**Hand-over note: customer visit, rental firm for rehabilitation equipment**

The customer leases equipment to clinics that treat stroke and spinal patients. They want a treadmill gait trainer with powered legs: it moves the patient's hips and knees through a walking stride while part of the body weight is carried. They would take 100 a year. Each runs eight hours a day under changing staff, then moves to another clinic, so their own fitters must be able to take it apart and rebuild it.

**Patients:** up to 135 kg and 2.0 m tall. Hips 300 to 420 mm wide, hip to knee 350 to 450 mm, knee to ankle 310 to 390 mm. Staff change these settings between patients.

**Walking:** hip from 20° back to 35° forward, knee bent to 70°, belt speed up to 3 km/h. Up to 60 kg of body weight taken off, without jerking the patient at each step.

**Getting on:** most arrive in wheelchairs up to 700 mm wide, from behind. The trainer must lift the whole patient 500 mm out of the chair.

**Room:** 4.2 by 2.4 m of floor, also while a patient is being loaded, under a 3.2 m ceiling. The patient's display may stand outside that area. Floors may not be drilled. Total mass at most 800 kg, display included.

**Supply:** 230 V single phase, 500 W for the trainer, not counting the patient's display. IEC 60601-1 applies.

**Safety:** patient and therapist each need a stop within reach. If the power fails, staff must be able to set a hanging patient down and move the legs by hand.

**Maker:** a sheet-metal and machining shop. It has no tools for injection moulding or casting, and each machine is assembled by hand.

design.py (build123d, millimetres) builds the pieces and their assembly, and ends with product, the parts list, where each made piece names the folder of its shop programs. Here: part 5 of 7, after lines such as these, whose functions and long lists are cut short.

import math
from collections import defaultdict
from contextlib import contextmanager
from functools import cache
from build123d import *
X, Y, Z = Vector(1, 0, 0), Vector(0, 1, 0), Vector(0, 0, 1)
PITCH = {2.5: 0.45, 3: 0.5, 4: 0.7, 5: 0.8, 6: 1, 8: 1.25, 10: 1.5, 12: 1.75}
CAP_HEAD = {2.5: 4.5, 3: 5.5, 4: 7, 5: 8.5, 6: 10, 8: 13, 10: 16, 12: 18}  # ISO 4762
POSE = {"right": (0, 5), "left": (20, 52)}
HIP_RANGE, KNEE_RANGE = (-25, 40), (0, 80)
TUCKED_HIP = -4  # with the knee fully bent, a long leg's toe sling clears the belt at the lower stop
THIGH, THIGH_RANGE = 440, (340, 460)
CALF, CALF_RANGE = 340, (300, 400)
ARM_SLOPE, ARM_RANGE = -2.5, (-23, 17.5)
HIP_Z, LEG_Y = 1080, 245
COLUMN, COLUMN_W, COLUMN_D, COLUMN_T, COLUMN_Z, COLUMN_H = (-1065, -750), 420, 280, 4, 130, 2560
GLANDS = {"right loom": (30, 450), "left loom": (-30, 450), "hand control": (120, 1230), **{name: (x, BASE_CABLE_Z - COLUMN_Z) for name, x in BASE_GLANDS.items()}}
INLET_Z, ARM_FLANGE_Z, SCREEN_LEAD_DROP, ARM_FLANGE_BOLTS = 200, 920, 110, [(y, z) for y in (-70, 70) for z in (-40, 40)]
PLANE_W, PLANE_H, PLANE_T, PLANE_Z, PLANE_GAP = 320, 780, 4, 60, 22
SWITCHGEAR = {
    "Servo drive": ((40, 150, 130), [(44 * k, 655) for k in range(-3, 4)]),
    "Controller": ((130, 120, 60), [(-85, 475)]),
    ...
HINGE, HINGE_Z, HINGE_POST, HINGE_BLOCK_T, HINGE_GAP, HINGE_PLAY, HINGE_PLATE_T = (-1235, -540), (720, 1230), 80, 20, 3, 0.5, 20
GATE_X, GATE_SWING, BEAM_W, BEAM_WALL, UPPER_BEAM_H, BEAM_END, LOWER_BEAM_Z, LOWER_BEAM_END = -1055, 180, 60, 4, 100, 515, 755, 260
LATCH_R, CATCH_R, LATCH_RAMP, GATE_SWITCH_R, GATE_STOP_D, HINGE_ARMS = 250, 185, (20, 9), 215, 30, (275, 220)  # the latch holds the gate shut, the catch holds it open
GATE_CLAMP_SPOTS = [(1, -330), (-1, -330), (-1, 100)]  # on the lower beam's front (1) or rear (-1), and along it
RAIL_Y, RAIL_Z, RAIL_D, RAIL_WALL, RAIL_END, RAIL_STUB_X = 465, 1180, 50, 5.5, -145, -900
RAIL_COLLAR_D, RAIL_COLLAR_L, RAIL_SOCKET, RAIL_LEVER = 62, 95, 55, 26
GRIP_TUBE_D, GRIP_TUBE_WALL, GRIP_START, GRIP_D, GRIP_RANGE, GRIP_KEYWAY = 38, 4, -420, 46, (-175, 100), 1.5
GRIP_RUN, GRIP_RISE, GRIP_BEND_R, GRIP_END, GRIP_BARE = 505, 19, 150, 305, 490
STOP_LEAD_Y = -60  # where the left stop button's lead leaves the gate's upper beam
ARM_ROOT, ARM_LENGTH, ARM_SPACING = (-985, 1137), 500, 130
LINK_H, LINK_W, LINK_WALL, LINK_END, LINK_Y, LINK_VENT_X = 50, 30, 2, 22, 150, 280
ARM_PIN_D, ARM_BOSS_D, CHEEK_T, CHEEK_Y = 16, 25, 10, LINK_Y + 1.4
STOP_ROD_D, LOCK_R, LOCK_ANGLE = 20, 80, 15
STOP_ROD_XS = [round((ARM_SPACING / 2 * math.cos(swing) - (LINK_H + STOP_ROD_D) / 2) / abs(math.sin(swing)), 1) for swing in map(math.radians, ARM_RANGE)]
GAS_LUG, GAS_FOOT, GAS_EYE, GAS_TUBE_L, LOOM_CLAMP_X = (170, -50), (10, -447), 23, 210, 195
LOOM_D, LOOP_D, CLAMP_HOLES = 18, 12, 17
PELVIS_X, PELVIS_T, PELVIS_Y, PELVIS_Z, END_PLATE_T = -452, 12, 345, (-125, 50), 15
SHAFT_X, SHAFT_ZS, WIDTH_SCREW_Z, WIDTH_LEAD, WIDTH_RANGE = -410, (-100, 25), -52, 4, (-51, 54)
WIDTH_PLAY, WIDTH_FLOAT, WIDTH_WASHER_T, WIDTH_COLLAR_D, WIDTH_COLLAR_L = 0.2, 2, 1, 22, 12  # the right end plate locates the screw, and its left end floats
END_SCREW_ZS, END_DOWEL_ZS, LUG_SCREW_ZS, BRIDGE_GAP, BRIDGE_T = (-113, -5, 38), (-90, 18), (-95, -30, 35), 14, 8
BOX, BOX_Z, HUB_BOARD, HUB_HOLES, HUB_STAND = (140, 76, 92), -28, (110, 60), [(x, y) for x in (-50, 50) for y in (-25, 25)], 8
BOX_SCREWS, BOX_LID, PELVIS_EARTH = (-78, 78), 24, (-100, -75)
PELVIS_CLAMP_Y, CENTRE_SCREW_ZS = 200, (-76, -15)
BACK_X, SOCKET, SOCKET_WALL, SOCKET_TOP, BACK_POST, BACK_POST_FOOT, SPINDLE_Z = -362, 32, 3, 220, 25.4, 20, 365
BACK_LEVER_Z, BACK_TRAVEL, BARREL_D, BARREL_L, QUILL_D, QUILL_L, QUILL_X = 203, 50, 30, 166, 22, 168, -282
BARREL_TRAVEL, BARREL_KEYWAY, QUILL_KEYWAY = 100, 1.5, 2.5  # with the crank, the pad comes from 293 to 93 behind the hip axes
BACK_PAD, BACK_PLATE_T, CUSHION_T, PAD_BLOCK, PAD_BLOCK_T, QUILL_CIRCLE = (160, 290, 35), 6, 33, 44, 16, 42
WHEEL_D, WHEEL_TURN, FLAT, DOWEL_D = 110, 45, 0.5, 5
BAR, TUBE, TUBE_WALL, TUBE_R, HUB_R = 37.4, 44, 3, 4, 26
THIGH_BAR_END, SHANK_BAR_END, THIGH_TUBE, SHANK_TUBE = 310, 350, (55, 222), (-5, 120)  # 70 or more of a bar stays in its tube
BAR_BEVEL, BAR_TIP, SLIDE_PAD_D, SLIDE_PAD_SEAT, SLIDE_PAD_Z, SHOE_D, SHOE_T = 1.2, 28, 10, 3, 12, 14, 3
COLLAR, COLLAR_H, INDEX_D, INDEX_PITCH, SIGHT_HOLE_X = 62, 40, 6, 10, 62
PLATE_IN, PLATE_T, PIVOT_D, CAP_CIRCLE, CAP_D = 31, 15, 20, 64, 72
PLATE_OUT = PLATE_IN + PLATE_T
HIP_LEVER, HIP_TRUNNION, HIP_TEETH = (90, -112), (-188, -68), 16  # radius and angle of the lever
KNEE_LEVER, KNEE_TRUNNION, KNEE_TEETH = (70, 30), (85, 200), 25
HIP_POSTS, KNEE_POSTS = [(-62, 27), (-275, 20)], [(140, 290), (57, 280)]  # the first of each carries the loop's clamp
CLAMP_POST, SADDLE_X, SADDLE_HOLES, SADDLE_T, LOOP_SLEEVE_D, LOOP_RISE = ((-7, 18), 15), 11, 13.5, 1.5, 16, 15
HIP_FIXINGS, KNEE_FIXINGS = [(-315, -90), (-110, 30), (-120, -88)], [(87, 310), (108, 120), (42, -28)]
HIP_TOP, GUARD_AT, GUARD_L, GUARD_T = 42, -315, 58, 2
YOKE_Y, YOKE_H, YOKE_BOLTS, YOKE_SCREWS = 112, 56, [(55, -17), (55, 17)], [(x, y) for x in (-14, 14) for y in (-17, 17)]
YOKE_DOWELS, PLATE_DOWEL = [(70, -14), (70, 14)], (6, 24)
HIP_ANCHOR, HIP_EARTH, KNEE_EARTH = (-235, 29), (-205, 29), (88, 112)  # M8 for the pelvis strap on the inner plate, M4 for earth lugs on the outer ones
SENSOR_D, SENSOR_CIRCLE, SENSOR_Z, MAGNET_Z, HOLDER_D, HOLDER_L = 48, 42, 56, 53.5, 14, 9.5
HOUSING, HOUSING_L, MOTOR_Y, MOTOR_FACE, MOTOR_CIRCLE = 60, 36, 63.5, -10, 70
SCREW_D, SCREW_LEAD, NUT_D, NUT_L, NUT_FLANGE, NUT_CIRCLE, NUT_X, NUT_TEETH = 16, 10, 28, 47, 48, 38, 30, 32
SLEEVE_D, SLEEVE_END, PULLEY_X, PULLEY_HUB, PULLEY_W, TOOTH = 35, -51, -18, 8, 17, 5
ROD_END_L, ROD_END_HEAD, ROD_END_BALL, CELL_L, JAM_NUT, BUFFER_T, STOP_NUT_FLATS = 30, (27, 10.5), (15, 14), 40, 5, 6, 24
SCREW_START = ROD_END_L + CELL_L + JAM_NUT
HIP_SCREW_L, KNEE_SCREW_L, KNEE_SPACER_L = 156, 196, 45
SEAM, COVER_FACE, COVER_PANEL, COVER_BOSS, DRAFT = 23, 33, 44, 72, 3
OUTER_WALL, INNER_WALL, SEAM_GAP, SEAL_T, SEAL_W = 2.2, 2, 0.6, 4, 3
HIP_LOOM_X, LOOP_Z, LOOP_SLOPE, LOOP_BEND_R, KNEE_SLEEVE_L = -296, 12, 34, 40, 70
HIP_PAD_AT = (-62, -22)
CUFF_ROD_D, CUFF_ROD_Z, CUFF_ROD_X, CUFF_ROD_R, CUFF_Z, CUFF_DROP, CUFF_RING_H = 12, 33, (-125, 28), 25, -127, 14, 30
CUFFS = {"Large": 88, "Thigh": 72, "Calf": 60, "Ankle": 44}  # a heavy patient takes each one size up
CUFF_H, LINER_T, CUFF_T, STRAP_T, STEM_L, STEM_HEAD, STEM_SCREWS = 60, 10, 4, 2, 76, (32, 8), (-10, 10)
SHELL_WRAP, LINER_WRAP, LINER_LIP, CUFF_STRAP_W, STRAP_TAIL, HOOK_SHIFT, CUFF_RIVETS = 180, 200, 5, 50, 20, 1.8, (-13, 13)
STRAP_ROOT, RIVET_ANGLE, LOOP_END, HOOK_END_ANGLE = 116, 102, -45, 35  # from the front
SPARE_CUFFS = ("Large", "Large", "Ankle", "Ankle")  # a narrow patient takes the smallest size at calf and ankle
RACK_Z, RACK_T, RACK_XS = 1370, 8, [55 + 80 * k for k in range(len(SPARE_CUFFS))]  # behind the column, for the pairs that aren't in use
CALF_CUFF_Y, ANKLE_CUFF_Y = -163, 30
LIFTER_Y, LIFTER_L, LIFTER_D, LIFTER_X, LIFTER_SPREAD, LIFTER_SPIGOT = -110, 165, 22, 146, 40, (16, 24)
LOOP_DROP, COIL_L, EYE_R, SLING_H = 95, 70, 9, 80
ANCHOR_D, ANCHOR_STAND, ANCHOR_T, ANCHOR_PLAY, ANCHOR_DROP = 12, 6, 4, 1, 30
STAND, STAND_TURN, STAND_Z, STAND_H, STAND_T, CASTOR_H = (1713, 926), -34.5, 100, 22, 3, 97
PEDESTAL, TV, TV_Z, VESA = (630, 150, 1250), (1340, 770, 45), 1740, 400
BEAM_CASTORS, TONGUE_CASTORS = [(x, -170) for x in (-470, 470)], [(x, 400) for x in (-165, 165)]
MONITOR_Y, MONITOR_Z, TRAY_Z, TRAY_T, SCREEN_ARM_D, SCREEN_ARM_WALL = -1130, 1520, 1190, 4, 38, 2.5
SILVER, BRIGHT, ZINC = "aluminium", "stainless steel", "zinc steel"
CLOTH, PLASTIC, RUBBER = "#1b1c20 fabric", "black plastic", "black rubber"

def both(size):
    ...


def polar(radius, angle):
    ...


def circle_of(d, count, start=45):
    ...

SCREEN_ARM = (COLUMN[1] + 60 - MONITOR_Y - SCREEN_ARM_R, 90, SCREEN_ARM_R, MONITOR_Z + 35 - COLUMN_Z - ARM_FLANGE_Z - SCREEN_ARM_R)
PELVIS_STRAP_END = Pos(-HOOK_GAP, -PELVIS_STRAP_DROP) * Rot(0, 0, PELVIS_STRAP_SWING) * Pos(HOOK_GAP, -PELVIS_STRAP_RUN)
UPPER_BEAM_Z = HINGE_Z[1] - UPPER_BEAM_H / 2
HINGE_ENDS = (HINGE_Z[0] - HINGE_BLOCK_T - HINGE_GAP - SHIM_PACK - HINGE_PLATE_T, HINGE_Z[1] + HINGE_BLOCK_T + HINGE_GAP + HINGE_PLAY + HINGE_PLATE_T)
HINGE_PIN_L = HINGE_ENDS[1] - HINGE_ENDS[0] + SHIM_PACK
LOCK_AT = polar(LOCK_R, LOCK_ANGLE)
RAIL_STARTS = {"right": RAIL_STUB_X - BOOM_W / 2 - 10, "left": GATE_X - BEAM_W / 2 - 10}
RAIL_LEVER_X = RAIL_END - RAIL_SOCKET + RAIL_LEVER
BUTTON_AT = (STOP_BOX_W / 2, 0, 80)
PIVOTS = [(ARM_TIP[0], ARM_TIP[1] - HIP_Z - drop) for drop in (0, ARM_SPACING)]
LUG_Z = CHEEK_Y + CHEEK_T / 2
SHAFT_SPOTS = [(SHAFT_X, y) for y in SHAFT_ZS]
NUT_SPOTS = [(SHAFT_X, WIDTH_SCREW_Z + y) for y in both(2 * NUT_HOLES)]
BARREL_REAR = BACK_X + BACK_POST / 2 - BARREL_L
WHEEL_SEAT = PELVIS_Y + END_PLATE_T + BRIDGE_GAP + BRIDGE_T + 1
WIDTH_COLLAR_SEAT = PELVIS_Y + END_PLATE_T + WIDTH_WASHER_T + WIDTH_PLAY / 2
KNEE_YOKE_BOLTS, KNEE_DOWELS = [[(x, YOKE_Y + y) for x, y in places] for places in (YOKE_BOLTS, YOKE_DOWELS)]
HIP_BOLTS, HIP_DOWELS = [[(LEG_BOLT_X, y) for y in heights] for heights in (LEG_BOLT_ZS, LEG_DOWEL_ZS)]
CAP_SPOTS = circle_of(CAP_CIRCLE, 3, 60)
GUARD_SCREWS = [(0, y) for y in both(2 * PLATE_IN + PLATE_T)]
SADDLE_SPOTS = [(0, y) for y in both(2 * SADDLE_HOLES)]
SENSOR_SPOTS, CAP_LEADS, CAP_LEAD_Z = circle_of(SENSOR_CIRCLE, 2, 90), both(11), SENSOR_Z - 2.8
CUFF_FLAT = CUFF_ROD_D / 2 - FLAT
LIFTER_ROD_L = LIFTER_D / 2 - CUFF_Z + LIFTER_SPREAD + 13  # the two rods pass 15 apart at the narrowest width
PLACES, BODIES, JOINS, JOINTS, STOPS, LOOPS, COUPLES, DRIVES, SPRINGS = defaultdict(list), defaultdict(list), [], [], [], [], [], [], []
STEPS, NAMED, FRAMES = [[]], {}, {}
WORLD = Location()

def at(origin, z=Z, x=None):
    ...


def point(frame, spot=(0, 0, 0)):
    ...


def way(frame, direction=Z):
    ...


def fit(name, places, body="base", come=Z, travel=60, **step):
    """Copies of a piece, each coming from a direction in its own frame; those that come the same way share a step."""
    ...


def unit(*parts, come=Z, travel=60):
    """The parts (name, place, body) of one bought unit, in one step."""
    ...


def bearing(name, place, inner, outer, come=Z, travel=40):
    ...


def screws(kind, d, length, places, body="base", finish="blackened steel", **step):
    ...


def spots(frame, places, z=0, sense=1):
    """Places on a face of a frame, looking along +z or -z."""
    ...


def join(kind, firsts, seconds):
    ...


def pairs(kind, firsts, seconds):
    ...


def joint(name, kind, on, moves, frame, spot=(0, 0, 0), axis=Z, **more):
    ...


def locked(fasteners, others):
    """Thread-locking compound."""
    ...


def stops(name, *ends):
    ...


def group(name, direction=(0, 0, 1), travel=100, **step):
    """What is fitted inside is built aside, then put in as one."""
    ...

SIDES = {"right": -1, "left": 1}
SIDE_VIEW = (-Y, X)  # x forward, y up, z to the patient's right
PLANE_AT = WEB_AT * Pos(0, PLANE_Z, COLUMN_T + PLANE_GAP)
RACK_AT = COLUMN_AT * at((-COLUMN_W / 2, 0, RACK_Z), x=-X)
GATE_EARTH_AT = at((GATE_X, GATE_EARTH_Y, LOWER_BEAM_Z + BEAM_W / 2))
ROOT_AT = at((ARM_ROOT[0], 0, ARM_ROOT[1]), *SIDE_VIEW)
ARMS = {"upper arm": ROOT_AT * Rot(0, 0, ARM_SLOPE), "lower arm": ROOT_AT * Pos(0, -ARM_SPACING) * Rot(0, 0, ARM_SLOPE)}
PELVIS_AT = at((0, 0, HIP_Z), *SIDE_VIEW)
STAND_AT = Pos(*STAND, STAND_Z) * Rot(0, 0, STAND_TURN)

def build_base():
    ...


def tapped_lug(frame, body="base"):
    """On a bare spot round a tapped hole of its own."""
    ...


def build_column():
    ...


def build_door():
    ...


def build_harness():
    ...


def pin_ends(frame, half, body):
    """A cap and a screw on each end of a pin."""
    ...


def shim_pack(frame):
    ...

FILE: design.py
def loom_clamp(frame, body, length=16):
    fit("Loom clamp", frame, body, travel=30)
    screws("Cap screw", 4, length, spots(frame, [(0, y) for y in both(2 * CLAMP_HOLES)], 10), body)


GATE_CLAMPS = [at((GATE_X + face * BEAM_W / 2, y, LOWER_BEAM_Z), face * X) for face, y in GATE_CLAMP_SPOTS]
ARM_CLAMPS = [ARMS["lower arm"] * at((LOOM_CLAMP_X, 0, side * (LINK_Y + CHEEK_T)), side * Z) for side in (1, -1)]
PELVIS_CLAMPS = [at((PELVIS_X + PELVIS_T / 2, y, HIP_Z + PELVIS_Z[0]), -Z) for y in both(2 * PELVIS_CLAMP_Y)]
GRIP_TIP = Pos(GRIP_RUN, GRIP_BEND_R) * Rot(0, 0, GRIP_RISE) * Pos(GRIP_END, -GRIP_BEND_R)
GRIPS = {side: at((GRIP_START, sign * RAIL_Y, RAIL_Z), *SIDE_VIEW) for side, sign in SIDES.items()}

def build_gate():
    body, hinge_at, heights = "gate", at((*HINGE, 0)), (UPPER_BEAM_Z, LOWER_BEAM_Z)
    blocks = [hinge_at * at((0, 0, HINGE_Z[0]), -Z), hinge_at * Pos(0, 0, HINGE_Z[1])]
    with group("gate", (0, 1, 0), 300):
        post = fit("Hinge post", hinge_at * at((0, 0, HINGE_Z[0]), X, Z), body)
        arms = [fit(name, hinge_at * Pos(0, 0, z), body, X) for name, z in zip(("Upper hinge arm", "Lower hinge arm"), heights)]
        beams = [fit(name, at((GATE_X, 0, z), x=Y), body, X) for name, z in zip(("Upper beam", "Lower beam"), heights)]
        seats = fit("Hinge block", blocks, body)
        join("weld", [*arms, *seats], post)
        pairs("weld", beams, arms)
        strike = fit("Strike", blocks[1], body)
        join("weld", strike, arms[0])
        cheeks = fit("Gate cheek", [ROOT_AT * Pos(0, 0, z) for z in (CHEEK_Y, -CHEEK_Y - CHEEK_T)], body, X)
        NAMED["stop rods"] = fit("Stop rod", [ROOT_AT * Pos(x, y) for x, y in zip(STOP_ROD_XS, both(ARM_SPACING))], body, X)
        join("weld", cheeks, [*beams, *NAMED["stop rods"]])
        NAMED["left rail"] = fit("Left handrail", at((0, RAIL_Y, RAIL_Z)), body, X, 100)
        join("weld", NAMED["left rail"], beams[0])
        sleeve_at = at((GATE_X, RAIL_WALL + 2 + RAIL_Y - RAIL_D / 2, RAIL_Z), -Y)
        join("press", fit("Rail sleeve", sleeve_at, body, path=[[0, 22, 0], [-60, 0, 0]]), NAMED["left rail"])
        join("snap", fit("Grommet", at((GATE_X, STOP_LEAD_Y, UPPER_BEAM_Z - UPPER_BEAM_H / 2), -Z), body, travel=15), beams[0])
        join("press", fit("Rail plug", at((RAIL_STARTS["left"], RAIL_Y, RAIL_Z), -X), body, travel=25), NAMED["left rail"])
        for plug, z, arm, arm_end, beam, beam_end in zip(("Beam plug", "Square plug"), heights, arms, HINGE_ARMS, beams, (BEAM_END, LOWER_BEAM_END)):
            pairs("press", fit(plug, [hinge_at * at((arm_end, 0, z), X), at((GATE_X, beam_end, z), Y, X)], body, travel=25), (arm, beam))
        fit("Hinge sleeve", hinge_at * Pos(0, 0, sum(HINGE_Z) / 2), travel=560)
        for place, housing in zip(blocks, seats):
            join("press", bearing("Large bearing", place * Pos(0, 0, HINGE_BLOCK_T - 15), "base", body)[1], housing)
            fit("Hinge washer", place * Pos(0, 0, HINGE_BLOCK_T))
        shim_pack(blocks[0] * Pos(0, 0, HINGE_BLOCK_T + HINGE_GAP))
        for frame in GATE_CLAMPS:
            loom_clamp(frame, body)
        tapped_lug(GATE_EARTH_AT, body)
    fit("Hinge pin", hinge_at * Pos(0, 0, HINGE_ENDS[1] - HINGE_PIN_L), travel=620)
    shim_pack(hinge_at * at((0, 0, HINGE_ENDS[0]), -Z))
    pin_ends(hinge_at * Pos(0, 0, HINGE_ENDS[1] - HINGE_PIN_L / 2), HINGE_PIN_L / 2, "base")
    latch_at = hinge_at * Pos(LATCH_R, 0, HINGE_ENDS[1])
    fit("Gate switch", hinge_at * Pos(GATE_SWITCH_R, 0, HINGE_ENDS[1] - HINGE_PLATE_T - 1))
    fit("Switch nut", hinge_at * Pos(GATE_SWITCH_R, 0, HINGE_ENDS[1]), travel=30)
    _, latch = unit(("Latch plunger", latch_at, "base"), ("Latch pin", latch_at, "gate latch"))
    joint("gate latch", "slide", "base", "gate latch", latch_at, range=[0, 11])
    catch_at = hinge_at * Pos(-CATCH_R, 0, HINGE_ENDS[1])
    unit(("Catch plunger", catch_at, "base"), ("Catch pin", catch_at, "gate catch"))
    joint("gate catch", "slide", "base", "gate catch", catch_at, range=[0, 11])
    joint("gate", "hinge", "base", body, hinge_at, (0, 0, sum(HINGE_Z) / 2), range=[0, GATE_SWING], after={"gate latch": 11, "gate catch": 11}, holds_by=[latch, strike])
    stops("gate", *[(angle, arms[1], stop) for angle, stop in zip((0, GATE_SWING), NAMED["gate stops"])])


def build_grips():
    for (side, sign), body in zip(SIDES.items(), ("base", "gate")):
        grip, frame = f"{side} grip", GRIPS[side]
        collar = fit("Rail collar", at((RAIL_END - RAIL_SOCKET, sign * RAIL_Y, RAIL_Z), X, -Z), body, travel=70)
        join("glue", collar, NAMED[f"{side} rail"])
        with group(grip, (1, 0, 0), 330):
            tube = fit("Grip tube", frame, grip)
            sleeve = fit("Grip", frame, grip, along=tube)
            join("glue", sleeve, tube)
            join("glue", fit("Rail adapter", frame * GRIP_TIP * at((0, 0, 0), X), grip), tube)
            box_at, button = frame * GRIP_TIP * at((3, 0, 0), Y, X), f"{side} stop button"
            unit(("Stop box", box_at, grip), ("Stop button", box_at * Pos(BUTTON_AT), button), come=X)
            joint(button, "slide", grip, button, box_at, BUTTON_AT, -Z, range=[0, 4])
        lever = fit("Clamp lever", at((RAIL_LEVER_X, sign * RAIL_Y, RAIL_Z - GRIP_TUBE_D / 2 + GRIP_KEYWAY), -Z, -X), body, travel=25)
        joint(grip, "slide", body, grip, frame, (RAIL_END - GRIP_START, 0, 0), X, range=list(GRIP_RANGE), holds_by=[lever, tube])
        stops(grip, *[(end, lever, tube) for end in GRIP_RANGE])


def build_parallelogram():
    links, lift = {}, [angle - ARM_SLOPE for angle in ARM_RANGE]
    for body, frame in ARMS.items():
        with group(body, way(frame, X), 200):
            links[body] = fit("Arm link", [frame * Pos(0, 0, z) for z in both(2 * LINK_Y - LINK_W)[::-1]], body)
            join("weld", fit("Arm tie", frame * at((ARM_LENGTH / 2, 0, 0), X, Z), body, Y), links[body])
            bosses = {side: fit("Arm boss", spots(frame, [(0, 0), (ARM_LENGTH, 0)], side * LINK_Y, -side), body, -Z) for side in (1, -1)}
            for side, link in zip((1, -1), links[body]):
                join("weld", bosses[side], link)
                if body == "lower arm":
                    join("weld", fit("Spring lug", frame * Pos(0, 0, side * (LINK_Y + CHEEK_T / 2) - CHEEK_T / 2), body, side * Z), link)
            for side in (1, -1):
                pairs("press", fit("Arm bush", spots(frame, [(0, 0), (ARM_LENGTH, 0)], side * LINK_Y, side), body), bosses[side])
        fit("Arm pin", frame * Pos(0, 0, -CHEEK_Y - CHEEK_T), "gate", -Z, 340)
        pin_ends(frame, CHEEK_Y + CHEEK_T, "gate")
    for frame in ARM_CLAMPS:
        loom_clamp(frame, "lower arm")
    for side, sign in SIDES.items():
        middle = -sign * (LINK_Y - 0.5 - GAS_EYE / 2)
        top, foot = Vector(point(ARMS["lower arm"], (*GAS_LUG, middle))), Vector(point(ROOT_AT, (*GAS_FOOT, middle)))
        tube_at, rod_at = at(top, -Y, foot - top), at(foot, -Y, top - foot)
        NAMED["gas spring"] = unit(("Gas spring tube", tube_at, f"{side} gas tube"), ("Gas spring rod", rod_at, f"{side} gas rod"), come=sign * Z, travel=40)
        fit("Shoulder screw", ARMS["lower arm"] * at((*GAS_LUG, -sign * LINK_Y), sign * Z), "lower arm", travel=45)
        fit("Shoulder screw", ROOT_AT * at((*GAS_FOOT, -sign * CHEEK_Y), sign * Z), "gate", travel=45)
        joint(f"{side} gas eye", "hinge", "lower arm", f"{side} gas tube", tube_at)
        joint(f"{side} gas stroke", "slide", f"{side} gas tube", f"{side} gas rod", tube_at, (GAS_TUBE_L, 0, 0), X)
        LOOPS.append({"between": [f"{side} gas rod", "gate"], "at": point(rod_at), "axis": way(rod_at)})
    lock_at = ROOT_AT * Pos(*LOCK_AT, CHEEK_Y + CHEEK_T + 10)
    with group("lock", way(lock_at), 40):
        unit(("Lock plunger", lock_at, "gate"), ("Lock pin", lock_at * Pos(0, 0, 11), "lift lock"))
        fit("Plunger nut", lock_at * Pos(0, 0, -10), "gate", -Z, 25)
    # The gas springs balance the legs and hold them by their seals' friction; only the lock pin catches
    joint("lift", "hinge", "gate", "upper arm", ARMS["upper arm"], range=lift, holds_by=NAMED["gas spring"],
          after={"left hip": TUCKED_HIP - POSE["left"][0], **{f"{side} knee": KNEE_RANGE[1] - POSE[side][1] for side in SIDES}})
    stops("lift", *[(angle, links["upper arm"][0], rod) for angle, rod in zip(lift, NAMED["stop rods"])])
    joint("lift lock", "slide", "gate", "lift lock", lock_at, axis=-Z, range=[0, 11], after={"lift": LOCK_ANGLE - ARM_SLOPE})
    joint("lower arm", "hinge", "gate", "lower arm", ARMS["lower arm"])
    joint("pelvis", "hinge", "upper arm", "pelvis", ARMS["upper arm"], (ARM_LENGTH, 0, 0))
    LOOPS.append({"between": ["lower arm", "pelvis"], "at": point(ARMS["lower arm"], (ARM_LENGTH, 0, 0)), "axis": way(ROOT_AT)})


PLATE_AT = at((PELVIS_X, 0, HIP_Z), X)
BOX_AT = at((PELVIS_X, 0, HIP_Z + BOX_Z), -X, -Y)
PELVIS_EARTH_AT = PLATE_AT * at((*PELVIS_EARTH, 0), -Z)


def build_pelvis():
    body, shafts_at, sides = "pelvis", PELVIS_AT * Pos(SHAFT_X, 0), {side: -sign for side, sign in SIDES.items()}
    screw_at, outer = shafts_at * Pos(0, WIDTH_SCREW_Z), PELVIS_Y + END_PLATE_T
    with group("pelvis", (1, 0, 0), 100):
        plate = fit("Pelvis plate", PLATE_AT, body)
        for out in sides.values():
            join("press", fit("End dowel", spots(PELVIS_AT, [(PELVIS_X + PELVIS_T / 2, y) for y in END_DOWEL_ZS], out * (PELVIS_Y - 12), out), body, travel=25), plate)
        fit("Pelvis lug", [PELVIS_AT * Pos(*PIVOTS[0], z) for z in both(2 * LUG_Z)], body, -X)
        screws("Cap screw", 6, 16, spots(PLATE_AT, [(x, y) for x in both(2 * LUG_Z) for y in LUG_SCREW_ZS], PELVIS_T - 6.5), body)
        with group("width slide", (1, 0, 0), 100):
            screw, *nuts = unit(("Width screw", screw_at, "width screw"), *[("Width nut", screw_at * at((0, 0, out * (LEG_Y - PLATE_IN)), -out * Z), f"{side} carriage") for side, out in sides.items()])
            for side, out in sides.items():
                frame = shafts_at * Pos(0, 0, out * LEG_Y)
                with group(f"{side} carriage", way(frame, out * Z), 220):
                    NAMED[f"{side} carriage"] = fit("Hip carriage", frame, f"{side} carriage")
                    for face in (-1, 1):
                        join("press", fit("Guide bush", spots(frame, [(0, y) for y in SHAFT_ZS], face * (PLATE_IN - 30), face), f"{side} carriage"), NAMED[f"{side} carriage"])
                screws("Cap screw", 4, 16, spots(frame, [(0, y) for _, y in NUT_SPOTS], -out * (PLATE_IN + 7), -out), f"{side} carriage")
            fit("Centre block", shafts_at, body, X)
            collars_at = [shafts_at * at((0, SHAFT_ZS[1], out * (LEG_Y - PLATE_IN + WIDTH_RANGE[0])), -out * Z, Y) for out in sides.values()]
            collars = fit("Shaft collar", collars_at, body, X)
            fit("Width shaft", spots(shafts_at, [(0, y) for y in SHAFT_ZS], -outer), body, travel=740)
            screws("Set screw", 6, 8, [place * at((20.5, 0, 8), X) for place in collars_at], body)
        screws("Cap screw", 5, 20, spots(PLATE_AT, [(x, y) for x in both(28) for y in (SHAFT_ZS[0] - 19, SHAFT_ZS[1] + 19)], 0, -1), body)
        for side, out in sides.items():
            with group(f"{side} end plate", way(shafts_at, out * Z), 100):
                end = NAMED[f"{side} end"] = fit("Pelvis end", shafts_at * Pos(0, 0, out * (PELVIS_Y + END_PLATE_T / 2)), body)
                join("press", fit("Screw bush", screw_at * at((0, 0, out * PELVIS_Y), -out * Z), body), end)
            screws("Cap screw", 6, 30, spots(PELVIS_AT, [(PELVIS_X + PELVIS_T / 2, y) for y in END_SCREW_ZS], out * outer, out), body)
            if side == "right":
                collar_at = screw_at * Pos(0, 0, WIDTH_COLLAR_SEAT) * Rot(0, 0, WHEEL_TURN)
                fit("Width washer", screw_at * Pos(0, 0, outer), body)
                fit("Width collar", collar_at, "width screw")
                screws("Set screw", 6, 8, collar_at * at((0, 14 - FLAT, WIDTH_COLLAR_L / 2), Y), "width screw")
            fit("Bridge spacer", spots(PELVIS_AT, SHAFT_SPOTS, out * outer, out), body)
            fit("Bridge", shafts_at * Pos(0, 0, out * (outer + BRIDGE_GAP + BRIDGE_T / 2) - BRIDGE_T / 2), body, out * Z)
            screws("Button screw", 8, 40, spots(PELVIS_AT, SHAFT_SPOTS, out * (outer + BRIDGE_GAP + BRIDGE_T), out), body, BRIGHT)
        fit("Board spacer", spots(BOX_AT, HUB_HOLES), body)
        fit("Hub board", BOX_AT * Pos(0, 0, HUB_STAND), body)
        screws("Cap screw", 3, 6, spots(BOX_AT, HUB_HOLES, HUB_STAND + 1.6), body)
        fit("Junction box", BOX_AT, body)
        screws("Button screw", 4, 12, spots(BOX_AT, [(x, 0) for x in BOX_SCREWS], 4), body)
        tapped_lug(PELVIS_EARTH_AT, body)
        for frame in PELVIS_CLAMPS:
            loom_clamp(frame, body, 20)
    for pivot in PIVOTS:
        fit("Arm pin", PELVIS_AT * Pos(*pivot, -CHEEK_Y - CHEEK_T), body, -Z, 340)
        pin_ends(PELVIS_AT * Pos(*pivot), CHEEK_Y + CHEEK_T, body)
    turns = [round(value / WIDTH_LEAD * 360) for value in WIDTH_RANGE]
    joint("width", "hinge", body, "width screw", screw_at, range=turns)
    for (side, out), nut_copy, collar in zip(sides.items(), nuts, collars):
        joint(f"{side} width", "slide", body, f"{side} carriage", screw_at, (0, 0, out * LEG_Y), out * Z, range=list(WIDTH_RANGE))
        COUPLES.append({"follows": f"{side} width", "drive": "width", "ratio": WIDTH_LEAD / 360, "between": [nut_copy, screw], "unit": True, "left": side == "right"})
        stops(f"{side} width", (WIDTH_RANGE[0], NAMED[f"{side} carriage"], collar))


def build_back_rest():
    body, wheel_at = "pelvis", PELVIS_AT * Pos(SHAFT_X, WIDTH_SCREW_Z, WHEEL_SEAT) * Rot(0, 0, WHEEL_TURN)
    fit("Width wheel", wheel_at, "width screw")
    screws("Set screw", 5, 8, wheel_at * at((0, 14 - FLAT, 6), Y), "width screw")
    socket_at, post_at = at((BACK_X, 0, HIP_Z), X, Z), at((BACK_X, 0, HIP_Z + SPINDLE_Z), X)
    barrel_at, pad_at = at((BARREL_REAR, 0, HIP_Z + SPINDLE_Z), X), at((QUILL_X, 0, HIP_Z + SPINDLE_Z), X)
    with group("back socket", (1, 0, 0), 60):
        socket = fit("Back socket", socket_at, body)
        join("weld", fit("Socket boss", socket_at * Pos(BACK_LEVER_Z, 0, SOCKET / 2), body), socket)
    fixings = screws("Cap screw", 6, 16, spots(socket_at, [(y, 0) for y in CENTRE_SCREW_ZS], SOCKET_WALL - SOCKET / 2), body)
    with group("back rest", travel=250):
        post = fit("Back post", post_at, "back post")
        with group("back barrel", (1, 0, 0), 180):
            barrel = fit("Back barrel", barrel_at, "back barrel")
            spindle = fit("Back spindle", barrel_at, "back spindle", travel=200)
            with group("back pad", (1, 0, 0), 130):
                plate, block_at = fit("Back plate", pad_at, "back pad"), pad_at * at((0, 0, 0), -Z)
                holder = fit("Pad block", block_at, "back pad")
                screws("Cap screw", 4, 16, spots(block_at, circle_of(QUILL_CIRCLE, 4), PAD_BLOCK_T - 5), "back pad")
                quill = fit("Back quill", pad_at * Pos(0, 0, -QUILL_L) * Rot(0, 0, 180), "back pad", -Z)
                join("press", quill, holder)
                screws("Button screw", 5, 6, spots(pad_at, [(0, y) for y in both(200)], 0, -1), "back pad", BRIGHT)
                join("glue", fit("Back cushion", pad_at * Pos(0, 0, BACK_PLATE_T), "back pad"), plate)
            peg = screws("Set screw", 6, 6, post_at * at((0, QUILL_KEYWAY - QUILL_D / 2 - 6.2, 0), -Y), "back barrel")
            locked(peg, barrel)
        wheel_at = barrel_at * at((0, 0, -0.2), -Z, -Y)
        fit("Back wheel", wheel_at, "back spindle")
        screws("Set screw", 5, 8, wheel_at * at((0, 13 - FLAT, 6), Y), "back spindle")
        knob = fit("Star knob", post_at * at((0, BARREL_D / 2 - BARREL_KEYWAY, 0), Y), "back post", travel=25)
    lever = fit("Clamp lever", socket_at * at((BACK_LEVER_Z, 0, BACK_POST / 2), Z, -X), body, travel=25)
    lowest = CENTRE_SCREW_ZS[1] + CAP_HEAD[6] / 2 - BACK_POST_FOOT
    joint("back height", "slide", body, "back post", socket_at, (SOCKET_TOP, 0, 0), X, range=[lowest, SOCKET_TOP - BACK_POST_FOOT], holds_by=[lever, post], comes_out=True)
    stops("back height", (lowest, post, fixings[1]))
    turns = round(BACK_TRAVEL / PITCH[12] * 360, 1)
    joint("back reach", "slide", "back post", "back barrel", post_at, range=[0, BARREL_TRAVEL], holds_by=[knob, barrel], after={"gate": GATE_SWING})
    stops("back reach", (0, barrel, knob), (BARREL_TRAVEL, barrel, knob))
    joint("back crank", "hinge", "back barrel", "back spindle", barrel_at, range=[-turns, turns], after={"gate": GATE_SWING})
    joint("back depth", "slide", "back barrel", "back pad", post_at, range=[-BACK_TRAVEL, BACK_TRAVEL])
    COUPLES.append({"follows": "back depth", "drive": "back crank", "ratio": -PITCH[12] / 360, "between": [quill, spindle]})
    stops("back depth", (-BACK_TRAVEL, quill, peg), (BACK_TRAVEL, quill, peg))


def actuator(name, kind, frame, reach, length, motor_turn):
    """A ball screw that travels through its nut, which a servo turns by a belt. The frame stands on the trunnions."""
    house, nut_body, rotor, rod = [f"{name} {part}" for part in ("housing", "nut", "rotor", "rod")]
    ahead = lambda x, y=0: frame * at((x, y, 0), X, -Z)
    astern = lambda x, y=0: frame * at((x, y, 0), -X, Z)
    start = reach - SCREW_START
    housing = fit("Nut housing", ahead(0), house)
    join("press", fit("Trunnion pin", [frame * at((0, 0, side * (HOUSING / 2 - 8)), side * Z) for side in (-1, 1)], house), housing)
    inners = [bearing("Sleeve bearing", end, nut_body, house)[0] for end in (ahead(HOUSING_L / 2 - 7), astern(7 - HOUSING_L / 2))]
    sleeve = fit("Nut sleeve", ahead(0), nut_body, travel=80)
    join("press", inners, sleeve)
    large = fit("Nut pulley", astern(PULLEY_X), nut_body)
    locked(fit("Sleeve nut", astern(PULLEY_X - PULLEY_HUB - PULLEY_W), nut_body), sleeve)
    screws("Set screw", 4, 5, astern(PULLEY_X) * at((SLEEVE_D / 2 + 5, 0, 4.5), X), nut_body)
    motor_at = FRAMES[f"{name} motor"] = astern(MOTOR_FACE, MOTOR_Y) * Rot(0, 0, motor_turn)
    flange_at = astern(MOTOR_FACE, MOTOR_Y)
    motor = unit(("Joint motor", motor_at, house), ("Joint rotor", flange_at, rotor), come=-Z)
    fit("Motor washer", spots(flange_at, circle_of(MOTOR_CIRCLE, 4), -7, -1), house, travel=10)
    screws("Cap screw", 4, 14, spots(flange_at, circle_of(MOTOR_CIRCLE, 4), -7.8, -1), house)
    join("glue", fit("Cable tie", motor_at * Pos(0, HOUSING / 2, -27), house, Y, 15), motor[0])
    small = fit(f"{kind} pulley", astern(PULLEY_X, MOTOR_Y), rotor)
    screws("Set screw", 4, 5, astern(PULLEY_X, MOTOR_Y) * at((10.5, 0, 4.5), X), rotor)
    belt = fit(f"{kind} belt", frame * at((PULLEY_X - PULLEY_HUB - PULLEY_W / 2, 0, 0), X, Y), house, in_place="wound")  # endless: slipped over the screw's tail
    ball = unit((f"{kind} nut", ahead(NUT_X), nut_body), (f"{kind} screw", ahead(start), rod), travel=200)
    screws("Cap screw", 4, 16, spots(ahead(NUT_X), circle_of(NUT_CIRCLE, 4), 10), nut_body)
    spacer = KNEE_SPACER_L if kind == "Knee" else 0
    join("glue", [fit("Stroke buffer", ahead(start - length), rod, -Z, 100), fit("Stroke buffer", ahead(start - spacer - BUFFER_T), rod, travel=80)], ball[1])
    fit("Tail washer", astern(start - length), rod, travel=100)
    locked(screws("Cap screw", 6, 12, astern(start - length - 3), rod), ball[1])
    if spacer:
        join("glue", fit("Buffer spacer", ahead(start - spacer), rod, travel=70), ball[1])
    fit("Stop nut", frame * at((start, 0, 0), X, Y), rod, travel=25)
    fit("Load cell", ahead(start + JAM_NUT), rod, travel=25)
    with group(f"{name} rod end", way(frame, X), 25):
        fit("Rod end", ahead(reach), rod)
        fit("Jam nut", frame * at((reach - ROD_END_L, 0, 0), X, Y), rod, -Z, 25)
    fit("Fork washer", [frame * at((reach, 0, 0), side * Z) for side in (-1, 1)], rod, travel=10)
    joint(f"{name} stroke", "slide", house, rod, frame, axis=X)
    joint(nut_body, "hinge", house, nut_body, frame, axis=X)
    joint(rotor, "hinge", house, rotor, frame, (0, MOTOR_Y, 0), X)
    COUPLES.append({"follows": nut_body, "drive": f"{name} stroke", "ratio": -360 / SCREW_LEAD, "between": ball, "unit": True})
    COUPLES.append({"follows": rotor, "drive": nut_body, "between": [small, large], "belt": belt})
    return motor


JOINT_KINDS = {  # bar, spacer, lever, trunnion, ball screw's length, posts, rated and peak torque at mid-stroke, speed, turn of the sensor cap
    "Hip": ("Thigh bar", "Hip spacer", HIP_LEVER, HIP_TRUNNION, HIP_SCREW_L, HIP_POSTS, (60, 180, 150), 240),
    "Knee": ("Shank bar", "Knee disc", KNEE_LEVER, KNEE_TRUNNION, KNEE_SCREW_L, KNEE_POSTS, (30, 90, 300), 0),
}


def leg_joint(side, kind, frame, link_at, upper, lower, between=None):
    """A link and its actuator between two side plates; between() fits what else they hold."""
    bar_name, spacer, lever, trunnion, length, posts, rating, cap_turn = JOINT_KINDS[kind]
    name, out = f"{side} {kind.lower()}", -SIDES[side]
    pin_at = link_at * Pos(*polar(*lever))
    line = pin_at.position - Vector(point(frame, trunnion))
    drive_at = FRAMES[f"{name} housing"] = at(point(frame, trunnion), -Y, line)
    FRAMES[f"{name} rod"] = drive_at * Pos(line.length, 0)

    def plate(face):
        copy = fit(f"{kind} plate {'a' if face > 0 else 'b'}", frame, upper)
        bearing("Pivot bearing", frame * at((0, 0, face * (PLATE_IN + 12)), -face * Z), lower, upper)
        join("press", fit("Trunnion bush", frame * at((*trunnion, face * PLATE_IN), -face * Z), upper), copy)
        return copy

    plates = {-out: plate(-out)}
    shaft = fit("Pivot shaft", frame * at((0, 0, 0), out * Z), lower, -Z, 110)
    fit(spacer, frame * at((0, 0, -out * BAR / 2), -out * Z), lower, -Z, 100)
    fit("Plate post", spots(frame, posts[1:], -out * PLATE_IN, out), upper)
    with group(f"{name} loop clamp", way(frame, out * Z), 80):
        post_at = frame * Pos(*posts[0])
        saddle_at = post_at * at((SADDLE_X, CLAMP_POST[1] / 2, out * LOOP_Z), Y)
        fit("Clamp post", post_at * at((0, 0, 0), out * Z), upper)
        sleeve = fit(f"{kind} sleeve", post_at * Pos(0, LOOP_RISE, out * LOOP_Z), upper, Y, 30)
        join("clamp", fit("Cable saddle", saddle_at, upper, travel=30), sleeve)
        screws("Cap screw", 4, 12, spots(saddle_at, SADDLE_SPOTS, SADDLE_T), upper)
    screws("Cap screw", 6, 20, spots(frame, posts, -out * (PLATE_OUT - 6.5), -out), upper)
    with group(f"{name} drive", way(frame, out * Z), 120):
        motor = actuator(name, kind, drive_at, line.length, length, -90 * out if kind == "Knee" else 0)
        bar = fit(bar_name, link_at, lower, Vector(way(link_at.inverse(), line.normalized())), 60)
        fit("Clevis pin", pin_at * at((0, 0, out * BAR / 2), out * Z), lower, travel=50)
        fit("Clevis clip", pin_at * at((0, 0, -out * (BAR / 2 + 0.1)), -out * Z, Y), lower, -X, 20)
        if between:
            between()
    fit(spacer, frame * at((0, 0, out * BAR / 2), out * Z), lower)
    with group(f"{name} outer plate", way(frame, out * Z), 60):
        plates[out] = plate(out)
    screws("Cap screw", 6, 20, spots(frame, posts, out * (PLATE_OUT - 6.5), out), upper)
    locked(fit("Pivot nut", frame * at((0, 0, out * (PLATE_IN + 12)), out * Z), lower, travel=25), shaft)
    magnet_at = frame * at((0, 0, out * MAGNET_Z), out * Z)
    holder = fit("Magnet holder", magnet_at, lower, travel=15)
    join("glue", [shaft, fit("Sensor magnet", magnet_at * Pos(0, 0, -3), lower, travel=15)], holder)
    FRAMES[f"{name} earth"] = frame * (at((*HIP_EARTH, out * PLATE_OUT), out * Z, -out * X) if kind == "Hip" else at((*KNEE_EARTH, out * PLATE_OUT), out * Z, out * X))
    tapped_lug(FRAMES[f"{name} earth"], upper)
    cap_at = FRAMES[f"{name} cap"] = frame * Rot(0, 0, cap_turn) * at((0, 0, 0), out * Z)
    with group(f"{name} sensor", way(cap_at), 40):
        cap = fit("Sensor cap", cap_at, upper)
        join("press", fit("Lead sleeve", [cap_at * at((SENSOR_D / 2 + 0.2, y, CAP_LEAD_Z), X) for y in CAP_LEADS], upper, travel=15), cap)
        fit("Sensor board", cap_at * at((0, 0, SENSOR_Z + 1.6), -Z), upper, travel=25)
        screws("Cap screw", 2.5, 6, spots(cap_at, SENSOR_SPOTS, SENSOR_Z, -1), upper)
    screws("Cap screw", 4, 12, spots(cap_at, CAP_SPOTS, PLATE_OUT + 3), upper)
    fit("Cover stud", spots(frame, (HIP_FIXINGS if kind == "Hip" else KNEE_FIXINGS)[:1], out * PLATE_OUT, out), upper, travel=20)
    angle, span = POSE[side][kind == "Knee"], HIP_RANGE if kind == "Hip" else KNEE_RANGE
    joint(name, "hinge", upper, lower, frame, axis=Z if kind == "Hip" else -Z, range=[value - angle for value in span])
    joint(f"{name} trunnion", "hinge", upper, f"{name} housing", drive_at)
    LOOPS.append({"between": [f"{name} rod", lower], "at": point(pin_at), "axis": way(frame)})
    DRIVES.append({"joint": name, "by": motor, **dict(zip(("rated", "peak", "speed"), rating))})
    return bar, plates


def plate_dowels(frame, places, face, plate, body, **step):
    """Pressed flush into a side plate, they slide into the yoke or carriage behind it."""
    join("press", fit("Plate dowel", spots(frame, places, face * (PLATE_OUT - PLATE_DOWEL[1]), face), body, travel=30, **step), plate)


def slide_pads(link_at, end, bar, body):
    seats = [link_at * at((face * (BAR / 2 - SLIDE_PAD_SEAT), BAR_TIP / 2 - end, z), face * X) for face in (-1, 1) for z in both(2 * SLIDE_PAD_Z)]
    join("press", fit("Slide pad", seats, body, travel=10), bar)


def length_lock(name, frame, collar, bar, on, body, span):
    """The index plunger, the stop screw and the clamp lever of a collar; the link lengthens as the joint's value grows."""
    plunger_at = frame * at((0, COLLAR / 2, 0), Y)
    _, pin = unit(("Index plunger", plunger_at, body), ("Index pin", plunger_at, f"{name} pin"), travel=30)
    stop = screws("Set screw", 6, 12, frame * at((0, 1.5 - BAR / 2 - 12, 0), -Y), body)
    locked(stop, collar)
    down = SIDES[name.split()[0]] * -Z
    fit("Clamp lever", frame * at((-BAR / 2 - SHOE_T, 0, 0), -X, down), body, travel=25)
    joint(f"{name} pin", "slide", body, f"{name} pin", plunger_at, range=[0, 6])
    joint(f"{name} length", "slide", on, body, frame, axis=down, range=span, after={f"{name} pin": 6, **({"lift": 10} if span[1] > 30 else {})}, holds_by=[pin, bar])
    stops(f"{name} length", (span[0], stop, bar), (span[1], stop, bar))


def cuff_on_stem(size, centre, body, out=1):
    radius, straps_at = CUFFS[size] + LINER_T, centre * Rot(90 - 90 * out, 0, 0)  # the tail points outward on both legs
    shell = fit(f"{size} cuff", centre, body)
    stem = fit("Short stem" if size == "Large" else "Cuff stem", centre * at((-radius - CUFF_T, 0, 0), X), body, -Z)
    locked(screws("Button screw", 5, 12, [centre * at((0.25 - radius, y, 0), X) for y in STEM_SCREWS], body, BRIGHT), stem)
    fit(f"{size} hook strap", straps_at * Pos(-HOOK_SHIFT, 0), body, Y, 70)
    fit(f"{size} strap", straps_at, body, Y, 70)
    fit("Cuff rivet", [centre * Rot(0, face * RIVET_ANGLE, 0) * at((radius + CUFF_T, y, 0), X) for face in (-1, 1) for y in CUFF_RIVETS], body, -Z, 20)
    join("glue", fit(f"{size} liner", centre, body, Y, 80), shell)
    return stem


def store_cuffs():
    for k, (size, x) in enumerate(zip(SPARE_CUFFS, RACK_XS)):
        with group(f"spare cuff {k + 1}"):
            stem = cuff_on_stem(size, RACK_AT * at((x, 0, RACK_T + STEM_HEAD[1] + CUFF_T + LINER_T + CUFFS[size]), Y, Z), "base")
        join("rests", stem, NAMED["rack"])


def cuff(side, size, link_at, y, body):
    """A bent rod from the link's ring, a cross clamp behind the leg, and the cuff on its stem."""
    out = -SIDES[side]
    ring_at, clamp_at = link_at * at((0, y, 0), -out * Y, X), link_at * Pos(CUFF_ROD_X[0], y, out * CUFF_Z)
    with group(f"{side} {size.lower()} cuff", way(link_at, -X), 170):
        with group(f"{side} {size.lower()} shell"):
            cuff_on_stem(size, link_at * Pos(0, y + CUFF_DROP, out * CUFF_Z), body, out)
        fit("Cross clamp", clamp_at, body, -X, 80)
        screws("Set screw", 6, 8, clamp_at * at((0, CUFF_DROP + CUFF_FLAT + 8, 0), Y), body)
        fit("Cuff rod", ring_at * at((CUFF_ROD_X[1], CUFF_ROD_Z, 0), Z, -X), body, -Y, 60)
        fit("Clamp lever", clamp_at * at((0, -CUFF_FLAT, 0), -Y, out * Z if size == "Thigh" else -X), body, travel=25)
    fit("Clamp lever", ring_at * at((0, CUFF_ROD_Z + CUFF_FLAT, 0), Y, out * Z), body, travel=25)

def lifter(side, shank_at, bar, body):
    """Two springs on straps hold the toe up."""
    out, arm_at = -SIDES[side], shank_at * at((BAR / 2, LIFTER_Y, 0), X, Z)
    bar_at = shank_at * Pos(BAR / 2 + LIFTER_X, LIFTER_Y)
    join("glue", fit("Lifter arm", arm_at, body, travel=30), bar)
    join("press", fit("Lifter pin", shank_at * at(((BAR - LIFTER_SPIGOT[1]) / 2, LIFTER_Y, -18 * out), out * Z), body, travel=45), bar)
    rod_at = bar_at * at((0, 0, out * LIFTER_D / 2), -out * Z)
    rod = fit("Lifter rod", rod_at, body, -Z, 220)
    fit("Tail washer", rod_at * Pos(0, 0, LIFTER_ROD_L), body, travel=10)
    screws("Button screw", 6, 12, rod_at * Pos(0, 0, LIFTER_ROD_L + 3), body)
    screws("Set screw", 6, 12, arm_at * Pos(0, 0, LIFTER_X + CUFF_ROD_D / 2 + 12), body)
    hangs = [bar_at * Pos(0, 0, out * CUFF_Z + z) for z in both(2 * LIFTER_SPREAD)]
    straps = fit("Lifter strap", hangs, body, in_place="threaded")
    eye = LOOP_DROP + 8.3
    springs = fit("Lifter spring", [place * Pos(0, -eye) for place in hangs], body, -Y, 40)
    hooks = Vector(point(bar_at, (0, 2 - eye - 3 * EYE_R - COIL_L, out * CUFF_Z)))
    join("rests", fit("Toe sling", at(hooks - Z * 2.2, X, Y), body, in_place="threaded"), springs)
    join("rests", straps, rod)
    pairs("rests", springs, straps)  # straps, springs and sling are hooked into each other


def cover_screws(d, length, places, body, finish="blackened steel"):
    fit("Cover washer" if d == 5 else "Boss washer", places, body, travel=10)
    screws("Button screw", d, length, [place * Pos(0, 0, 1) for place in places], body, finish)


def pelvis_strap(side, hip_at, on):
    inward, body = SIDES[side], f"{side} pelvis strap"
    anchor_at = hip_at * at((*HIP_ANCHOR, inward * PLATE_OUT), inward * Z, inward * X)
    plate_at, top = anchor_at * Pos(0, 0, ANCHOR_STAND + ANCHOR_PLAY / 2), ANCHOR_STAND + ANCHOR_T + ANCHOR_PLAY
    strap_at = plate_at * at((0, -ANCHOR_DROP, ANCHOR_T / 2), -X, Z)
    fit("Anchor bush", anchor_at, on, travel=20)
    with group(body, way(anchor_at), 30):
        fit("Strap anchor", plate_at, body)
        tongue = fit("Buckle tongue", strap_at * PELVIS_STRAP_END * Rot(180, 0, 0), body)
        join("clamp", tongue, fit("Pelvis strap", strap_at, body, in_place="threaded"))  # the ladder lock sets the strap's length
    fit("Anchor washer", anchor_at * Pos(0, 0, top), on, travel=10)
    screws("Button screw", 8, 25, anchor_at * Pos(0, 0, top + 2), on, BRIGHT)
    joint(body, "hinge", on, body, plate_at, slack=True)


def build_leg(side):
    out, (hip, knee) = -SIDES[side], POSE[side]
    carriage, thigh, lower_thigh, shank, lower_shank = [f"{side} {part}" for part in ("carriage", "thigh", "lower thigh", "shank", "lower shank")]
    hip_at = FRAMES[carriage] = PELVIS_AT * Pos(0, 0, out * LEG_Y)
    thigh_at = FRAMES[thigh] = hip_at * Rot(0, 0, hip)
    knee_at = FRAMES[lower_thigh] = thigh_at * Pos(0, -THIGH)
    shank_at = knee_at * Rot(0, 0, -knee)
    ankle_at = shank_at * Pos(0, -CALF)
    around = lambda frame, y: frame * at((0, y, 0), -out * Y, X)
    collars = [around(knee_at, THIGH_TUBE[1] - COLLAR_H / 2), around(ankle_at, SHANK_TUBE[1] - COLLAR_H / 2)]
    shoes = [collar * at((-BAR / 2, 0, 0), -X) for collar in collars]

    def thigh_tube():
        with group(f"{side} thigh tube", way(knee_at, -X), 100):
            tube = fit("Thigh tube", knee_at * at((0, 0, 0), Z, Y), lower_thigh)
            fit("Clamp shoe", shoes[0], lower_thigh, travel=10)
            yoke, NAMED[f"{side} collar"] = fit("Knee yoke", around(knee_at, YOKE_Y), lower_thigh, out * Z, 100), fit("Link collar", collars[0], lower_thigh, -out * Z)
            join("glue", [yoke, NAMED[f"{side} collar"]], tube)
            screws("Set screw", 6, 8, around(knee_at, YOKE_Y) * at((0, -TUBE / 2 - 8, 0), -Y), lower_thigh)
            screws("Set screw", 5, 8, [around(knee_at, YOKE_Y) * at((x, TUBE / 2 + 8, z), Y) for x, z in YOKE_SCREWS], lower_thigh, path=[[0, -35 * out, 0]])

    with group(f"{side} leg", (1, 0, 0), 100):
        thigh_bar, hip_plates = leg_joint(side, "Hip", hip_at, thigh_at, carriage, thigh)
        slide_pads(thigh_at, THIGH_BAR_END, thigh_bar, thigh)
        with group(f"{side} knee", way(thigh_at, -Y), 260):
            shank_bar, knee_plates = leg_joint(side, "Knee", knee_at, shank_at, lower_thigh, shank, thigh_tube)
            for face in (-1, 1):
                plate_dowels(knee_at, KNEE_DOWELS, face, knee_plates[face], lower_thigh)
                screws("Cap screw", 8, 20, spots(knee_at, KNEE_YOKE_BOLTS, face * (PLATE_OUT - 8.5), face), lower_thigh)
            fit("Calf ring", around(shank_at, CALF_CUFF_Y), shank, out * Z, 200)
            screws("Set screw", 6, 12, around(shank_at, CALF_CUFF_Y) * at((0, -BAR / 2 - 12, 0), -Y), shank)
            slide_pads(shank_at, SHANK_BAR_END, shank_bar, shank)
            with group(f"{side} shank tube", way(shank_at, -Y), 130):
                tube = fit("Shank tube", ankle_at * at((0, 0, 0), Z, Y), lower_shank)
                fit("Clamp shoe", shoes[1], lower_shank, travel=10)
                collar = fit("Link collar", collars[1], lower_shank, -out * Z)
                join("glue", [collar, fit("Ankle ring", around(ankle_at, ANKLE_CUFF_Y), lower_shank, out * Z)], tube)
                screws("Set screw", 6, 8, around(ankle_at, ANKLE_CUFF_Y) * at((0, -TUBE / 2 - 8, 0), -Y), lower_shank)
            length_lock(f"{side} calf", collars[1], collar, shank_bar, shank, lower_shank, [value - CALF for value in CALF_RANGE])
        length_lock(f"{side} thigh", collars[0], NAMED[f"{side} collar"], thigh_bar, thigh, lower_thigh, [value - THIGH for value in THIGH_RANGE])
    for face in (-1, 1):
        way_in = [[0, -35 * face, 0], [0, 0, 600]]
        plate_dowels(hip_at, HIP_DOWELS, face, hip_plates[face], carriage, path=way_in)
        screws("Cap screw", 8, 25, spots(hip_at, HIP_BOLTS, face * (PLATE_OUT - 8.5), face), carriage, path=way_in)
    guard_at = hip_at * at((GUARD_AT, HIP_TOP, 0), Y)
    fit("Belt guard", guard_at, carriage, travel=20)
    screws("Button screw", 4, 8, spots(guard_at, GUARD_SCREWS, GUARD_T), carriage, BRIGHT)
    stops(f"{side} width", (WIDTH_RANGE[1], hip_plates[out], NAMED[f"{side} end"]))
    for kind, frame, body, fixings in (("hip", hip_at, carriage, HIP_FIXINGS), ("knee", knee_at, lower_thigh, KNEE_FIXINGS)):
        shell = fit(f"{side.capitalize()} {kind} shell", frame * Pos(0, 0, out * SEAM), body, -out * Z, 80)
        cover_screws(5, 10, spots(frame, fixings, -out * (PLATE_OUT + INNER_WALL), -out), body, BRIGHT)
        seam_at, way_in = frame * Pos(0, 0, out * SEAM), [[0, -75 * out, 0], [0, 0, -150], [900, 0, 0]]
        if kind == "hip":
            fit(f"{side.capitalize()} hip cover", seam_at, body, path=way_in)
        else:
            with group(f"{side} knee cover", path=way_in):
                lid = fit(f"{side.capitalize()} knee cover", seam_at, body)
                join("glue", fit("Knee seal", seam_at * Pos(0, 0, out * (SEAM_GAP + SEAL_T) / 2 - SEAL_T / 2), body, -out * Z, 20), lid)
        cover_screws(6, 10, spots(frame, [(0, 0)], out * (SEAM + COVER_BOSS), out), body)
        cover_screws(5, 8, spots(frame, fixings[:1], out * (SEAM + COVER_FACE), out), body)
        if kind == "hip":
            join("glue", fit("Hip pad", spots(frame, [HIP_PAD_AT], -out * (PLATE_OUT + INNER_WALL), -out)[0], body, travel=30), shell)  # hook and loop: it can be moved 120 along the shell
    pelvis_strap(side, hip_at, carriage)
    cuff(side, "Thigh", knee_at, YOKE_Y, lower_thigh)
    cuff(side, "Calf", shank_at, CALF_CUFF_Y, shank)
    cuff(side, "Ankle", ankle_at, ANKLE_CUFF_Y, lower_shank)
    lifter(side, shank_at, shank_bar, shank)


MONITOR_AT = at((COLUMN[0] - COLUMN_W / 2, MONITOR_Y, MONITOR_Z), X)
TV_AT = STAND_AT * at((0, TV[2], TV_Z - STAND_Z), *SIDE_VIEW)


def build_screens():
    rear = COLUMN[0] - COLUMN_W / 2
    flange_at, tray_at = at((rear, COLUMN[1], COLUMN_Z + ARM_FLANGE_Z), -X, -Y), at((rear - 6, MONITOR_Y, TRAY_Z))
    arm_at, (run, _, radius, tail) = at((rear - 6 - SCREEN_ARM_D / 2, COLUMN[1] + 60, COLUMN_Z + ARM_FLANGE_Z), -X, -Y), SCREEN_ARM
    with group("screen arm", (-1, 0, 0), 60):
        arm = fit("Screen arm", arm_at)
        tray = fit("Keyboard tray", tray_at, come=X)
        join("weld", [fit("Screen arm flange", flange_at, come=-Z), fit("Monitor plate", MONITOR_AT * Pos(0, 0, -6)), tray], arm)
        join("press", fit("Arm plug", [arm_at * at((0, 0, 0), -X), arm_at * at((run + radius, radius + tail, 0), Y)], travel=40), arm)
    screws("Button screw", 8, 20, spots(flange_at, ARM_FLANGE_BOLTS, 6))
    fit("Flange nut", spots(flange_at, ARM_FLANGE_BOLTS, -COLUMN_T, -1), path=[[42, 0, 0], [0, 0, 60], [0, -300, 0]])
    join("glue", *unit(("Therapist screen", MONITOR_AT, "base"), ("Therapist screen panel", MONITOR_AT * Pos(0, 0, 40), "base")))
    screws("Button screw", 4, 16, spots(MONITOR_AT, [(x, y) for x in both(100) for y in both(100)], -6, -1))
    join("rests", fit("Keyboard", tray_at * Pos(112, 0, TRAY_T), travel=30), tray)

    with group("patient screen", travel=100):
        beam, tongue = fit("Stand beam", STAND_AT), fit("Stand tongue", STAND_AT, come=Y)
        pedestal, castors = fit("Pedestal", STAND_AT), BEAM_CASTORS + TONGUE_CASTORS
        back_at = STAND_AT * at((0, PEDESTAL[1] + 3, 0), *SIDE_VIEW)
        join("weld", fit("Pedestal back", back_at, come=-Z), [tongue, pedestal])
        join("weld", [pedestal, beam], tongue)
        join("press", fit("Grommet", STAND_AT * at((0, PEDESTAL[1] / 2, -STAND_T), -Z), travel=15), tongue)
        NAMED["castors"] = fit("Castor", spots(STAND_AT, castors, -STAND_T), come=-Z)
        screws("Button screw", 10, 16, spots(STAND_AT, castors))
        vesa = [(x, y) for x in both(VESA) for y in both(VESA)]
        fit("Screen spacer", spots(TV_AT, vesa, 0, -1), come=-Z)
        join("glue", *unit(("Patient screen", TV_AT, "base"), ("Patient screen panel", TV_AT * Pos(0, 0, TV[2] - 2), "base")))
        screws("Cap screw", 8, 120, spots(TV_AT, vesa, TV[2] - PEDESTAL[1] - 3, -1))


def lay_out():
    build_base()
    build_column()
    build_gate()
    build_grips()
    build_parallelogram()
    build_pelvis()
    for side in SIDES:
        build_leg(side)
    build_back_rest()
    build_harness()
    build_screens()
    build_door()
    store_cuffs()


def tree_order(joints):
    """Each joint after the one that carries it."""
    ordered, reached = [], {"base"}
    while len(ordered) < len(joints):
        ordered += [entry for entry in joints if entry["on"] in reached and entry["moves"] not in reached]
        reached |= {entry["moves"] for entry in ordered}
    return ordered


# ---------------------------------------------------------------- cables

CABLES, EARTH, BUS, LOGIC = [], "#6aa82a rubber", "#2f7a45 rubber", "#2a4fa8 rubber"


def cable(d, *stretches, finish=RUBBER, bend=None):
    """A cable along corners, each rounded; a stretch is (body, frame, corners)."""
    bodies, points = zip(*[(body, Vector(point(frame, spot))) for body, frame, corners in stretches for spot in corners])
    legs = [b - a for a, b in zip(points, points[1:])]
    wanted = [0, *[(bend or 4 * d) * math.tan(math.radians(a.get_angle(b)) / 2) for a, b in zip(legs, legs[1:])], 0]
    room = [1, *[min(1, leg.length / (a + b + 1e-9)) for leg, a, b in zip(legs, wanted, wanted[1:])], 1]
    through = []
    for k, (body, corner) in enumerate(zip(bodies, points)):
        back = wanted[k] * min(room[k], room[k + 1])
        a, b = legs[max(k - 1, 0)].normalized(), legs[min(k, len(legs) - 1)].normalized()
        turn = math.radians(a.get_angle(b))
        crown = [(corner + (b - a).normalized() * (back * math.tan(turn / 4)), (a + b).normalized())] if turn > 1 else []
        for spot, heading in [(corner - a * back, a), *crown, (corner + b * back, b)]:
            if not through or (spot - Vector(through[-1][1])).length > 1:
                through.append([body, point(WORLD, spot), way(WORLD, heading)])
    CABLES.append({"d": d, "finish": finish, "through": through})


def plug(name, end, number=0, aside=0, row=0):
    """The lower (-1) or upper (1) plug of a unit on the back plane."""
    (_, height, depth), places = SWITCHGEAR[name]
    x, y = places[number]
    return Vector(x + aside, y + end * (height / 2 - 12) + row, PLANE_T + depth)


def lifted(spot, height):
    return (spot.X, spot.Y, height)


def patch(d, start, end, height, finish="#55585c rubber"):
    cable(d, ("base", PLANE_AT, [start, lifted(start, height), lifted(end, height), end]), finish=finish)


def gland(name, hole=(0, 0)):
    x, y = GLANDS[name]
    return Vector(x + hole[0], y + hole[1] - PLANE_Z, -COLUMN_T - PLANE_GAP)


LUG_LEAD = [(0, 18, 2.5), (0, 45, 2.5), (0, 45, 30)]


def to_terminals(d, entry, aside, height, *stretches, finish=RUBBER):
    """Control cores that leave a loom inside the column and end on the terminal block."""
    terminal = plug("Terminal block", -1, aside=aside)
    cable(d, *stretches, ("base", PLANE_AT, [entry, lifted(entry, height), lifted(terminal, height), terminal]), finish=finish)
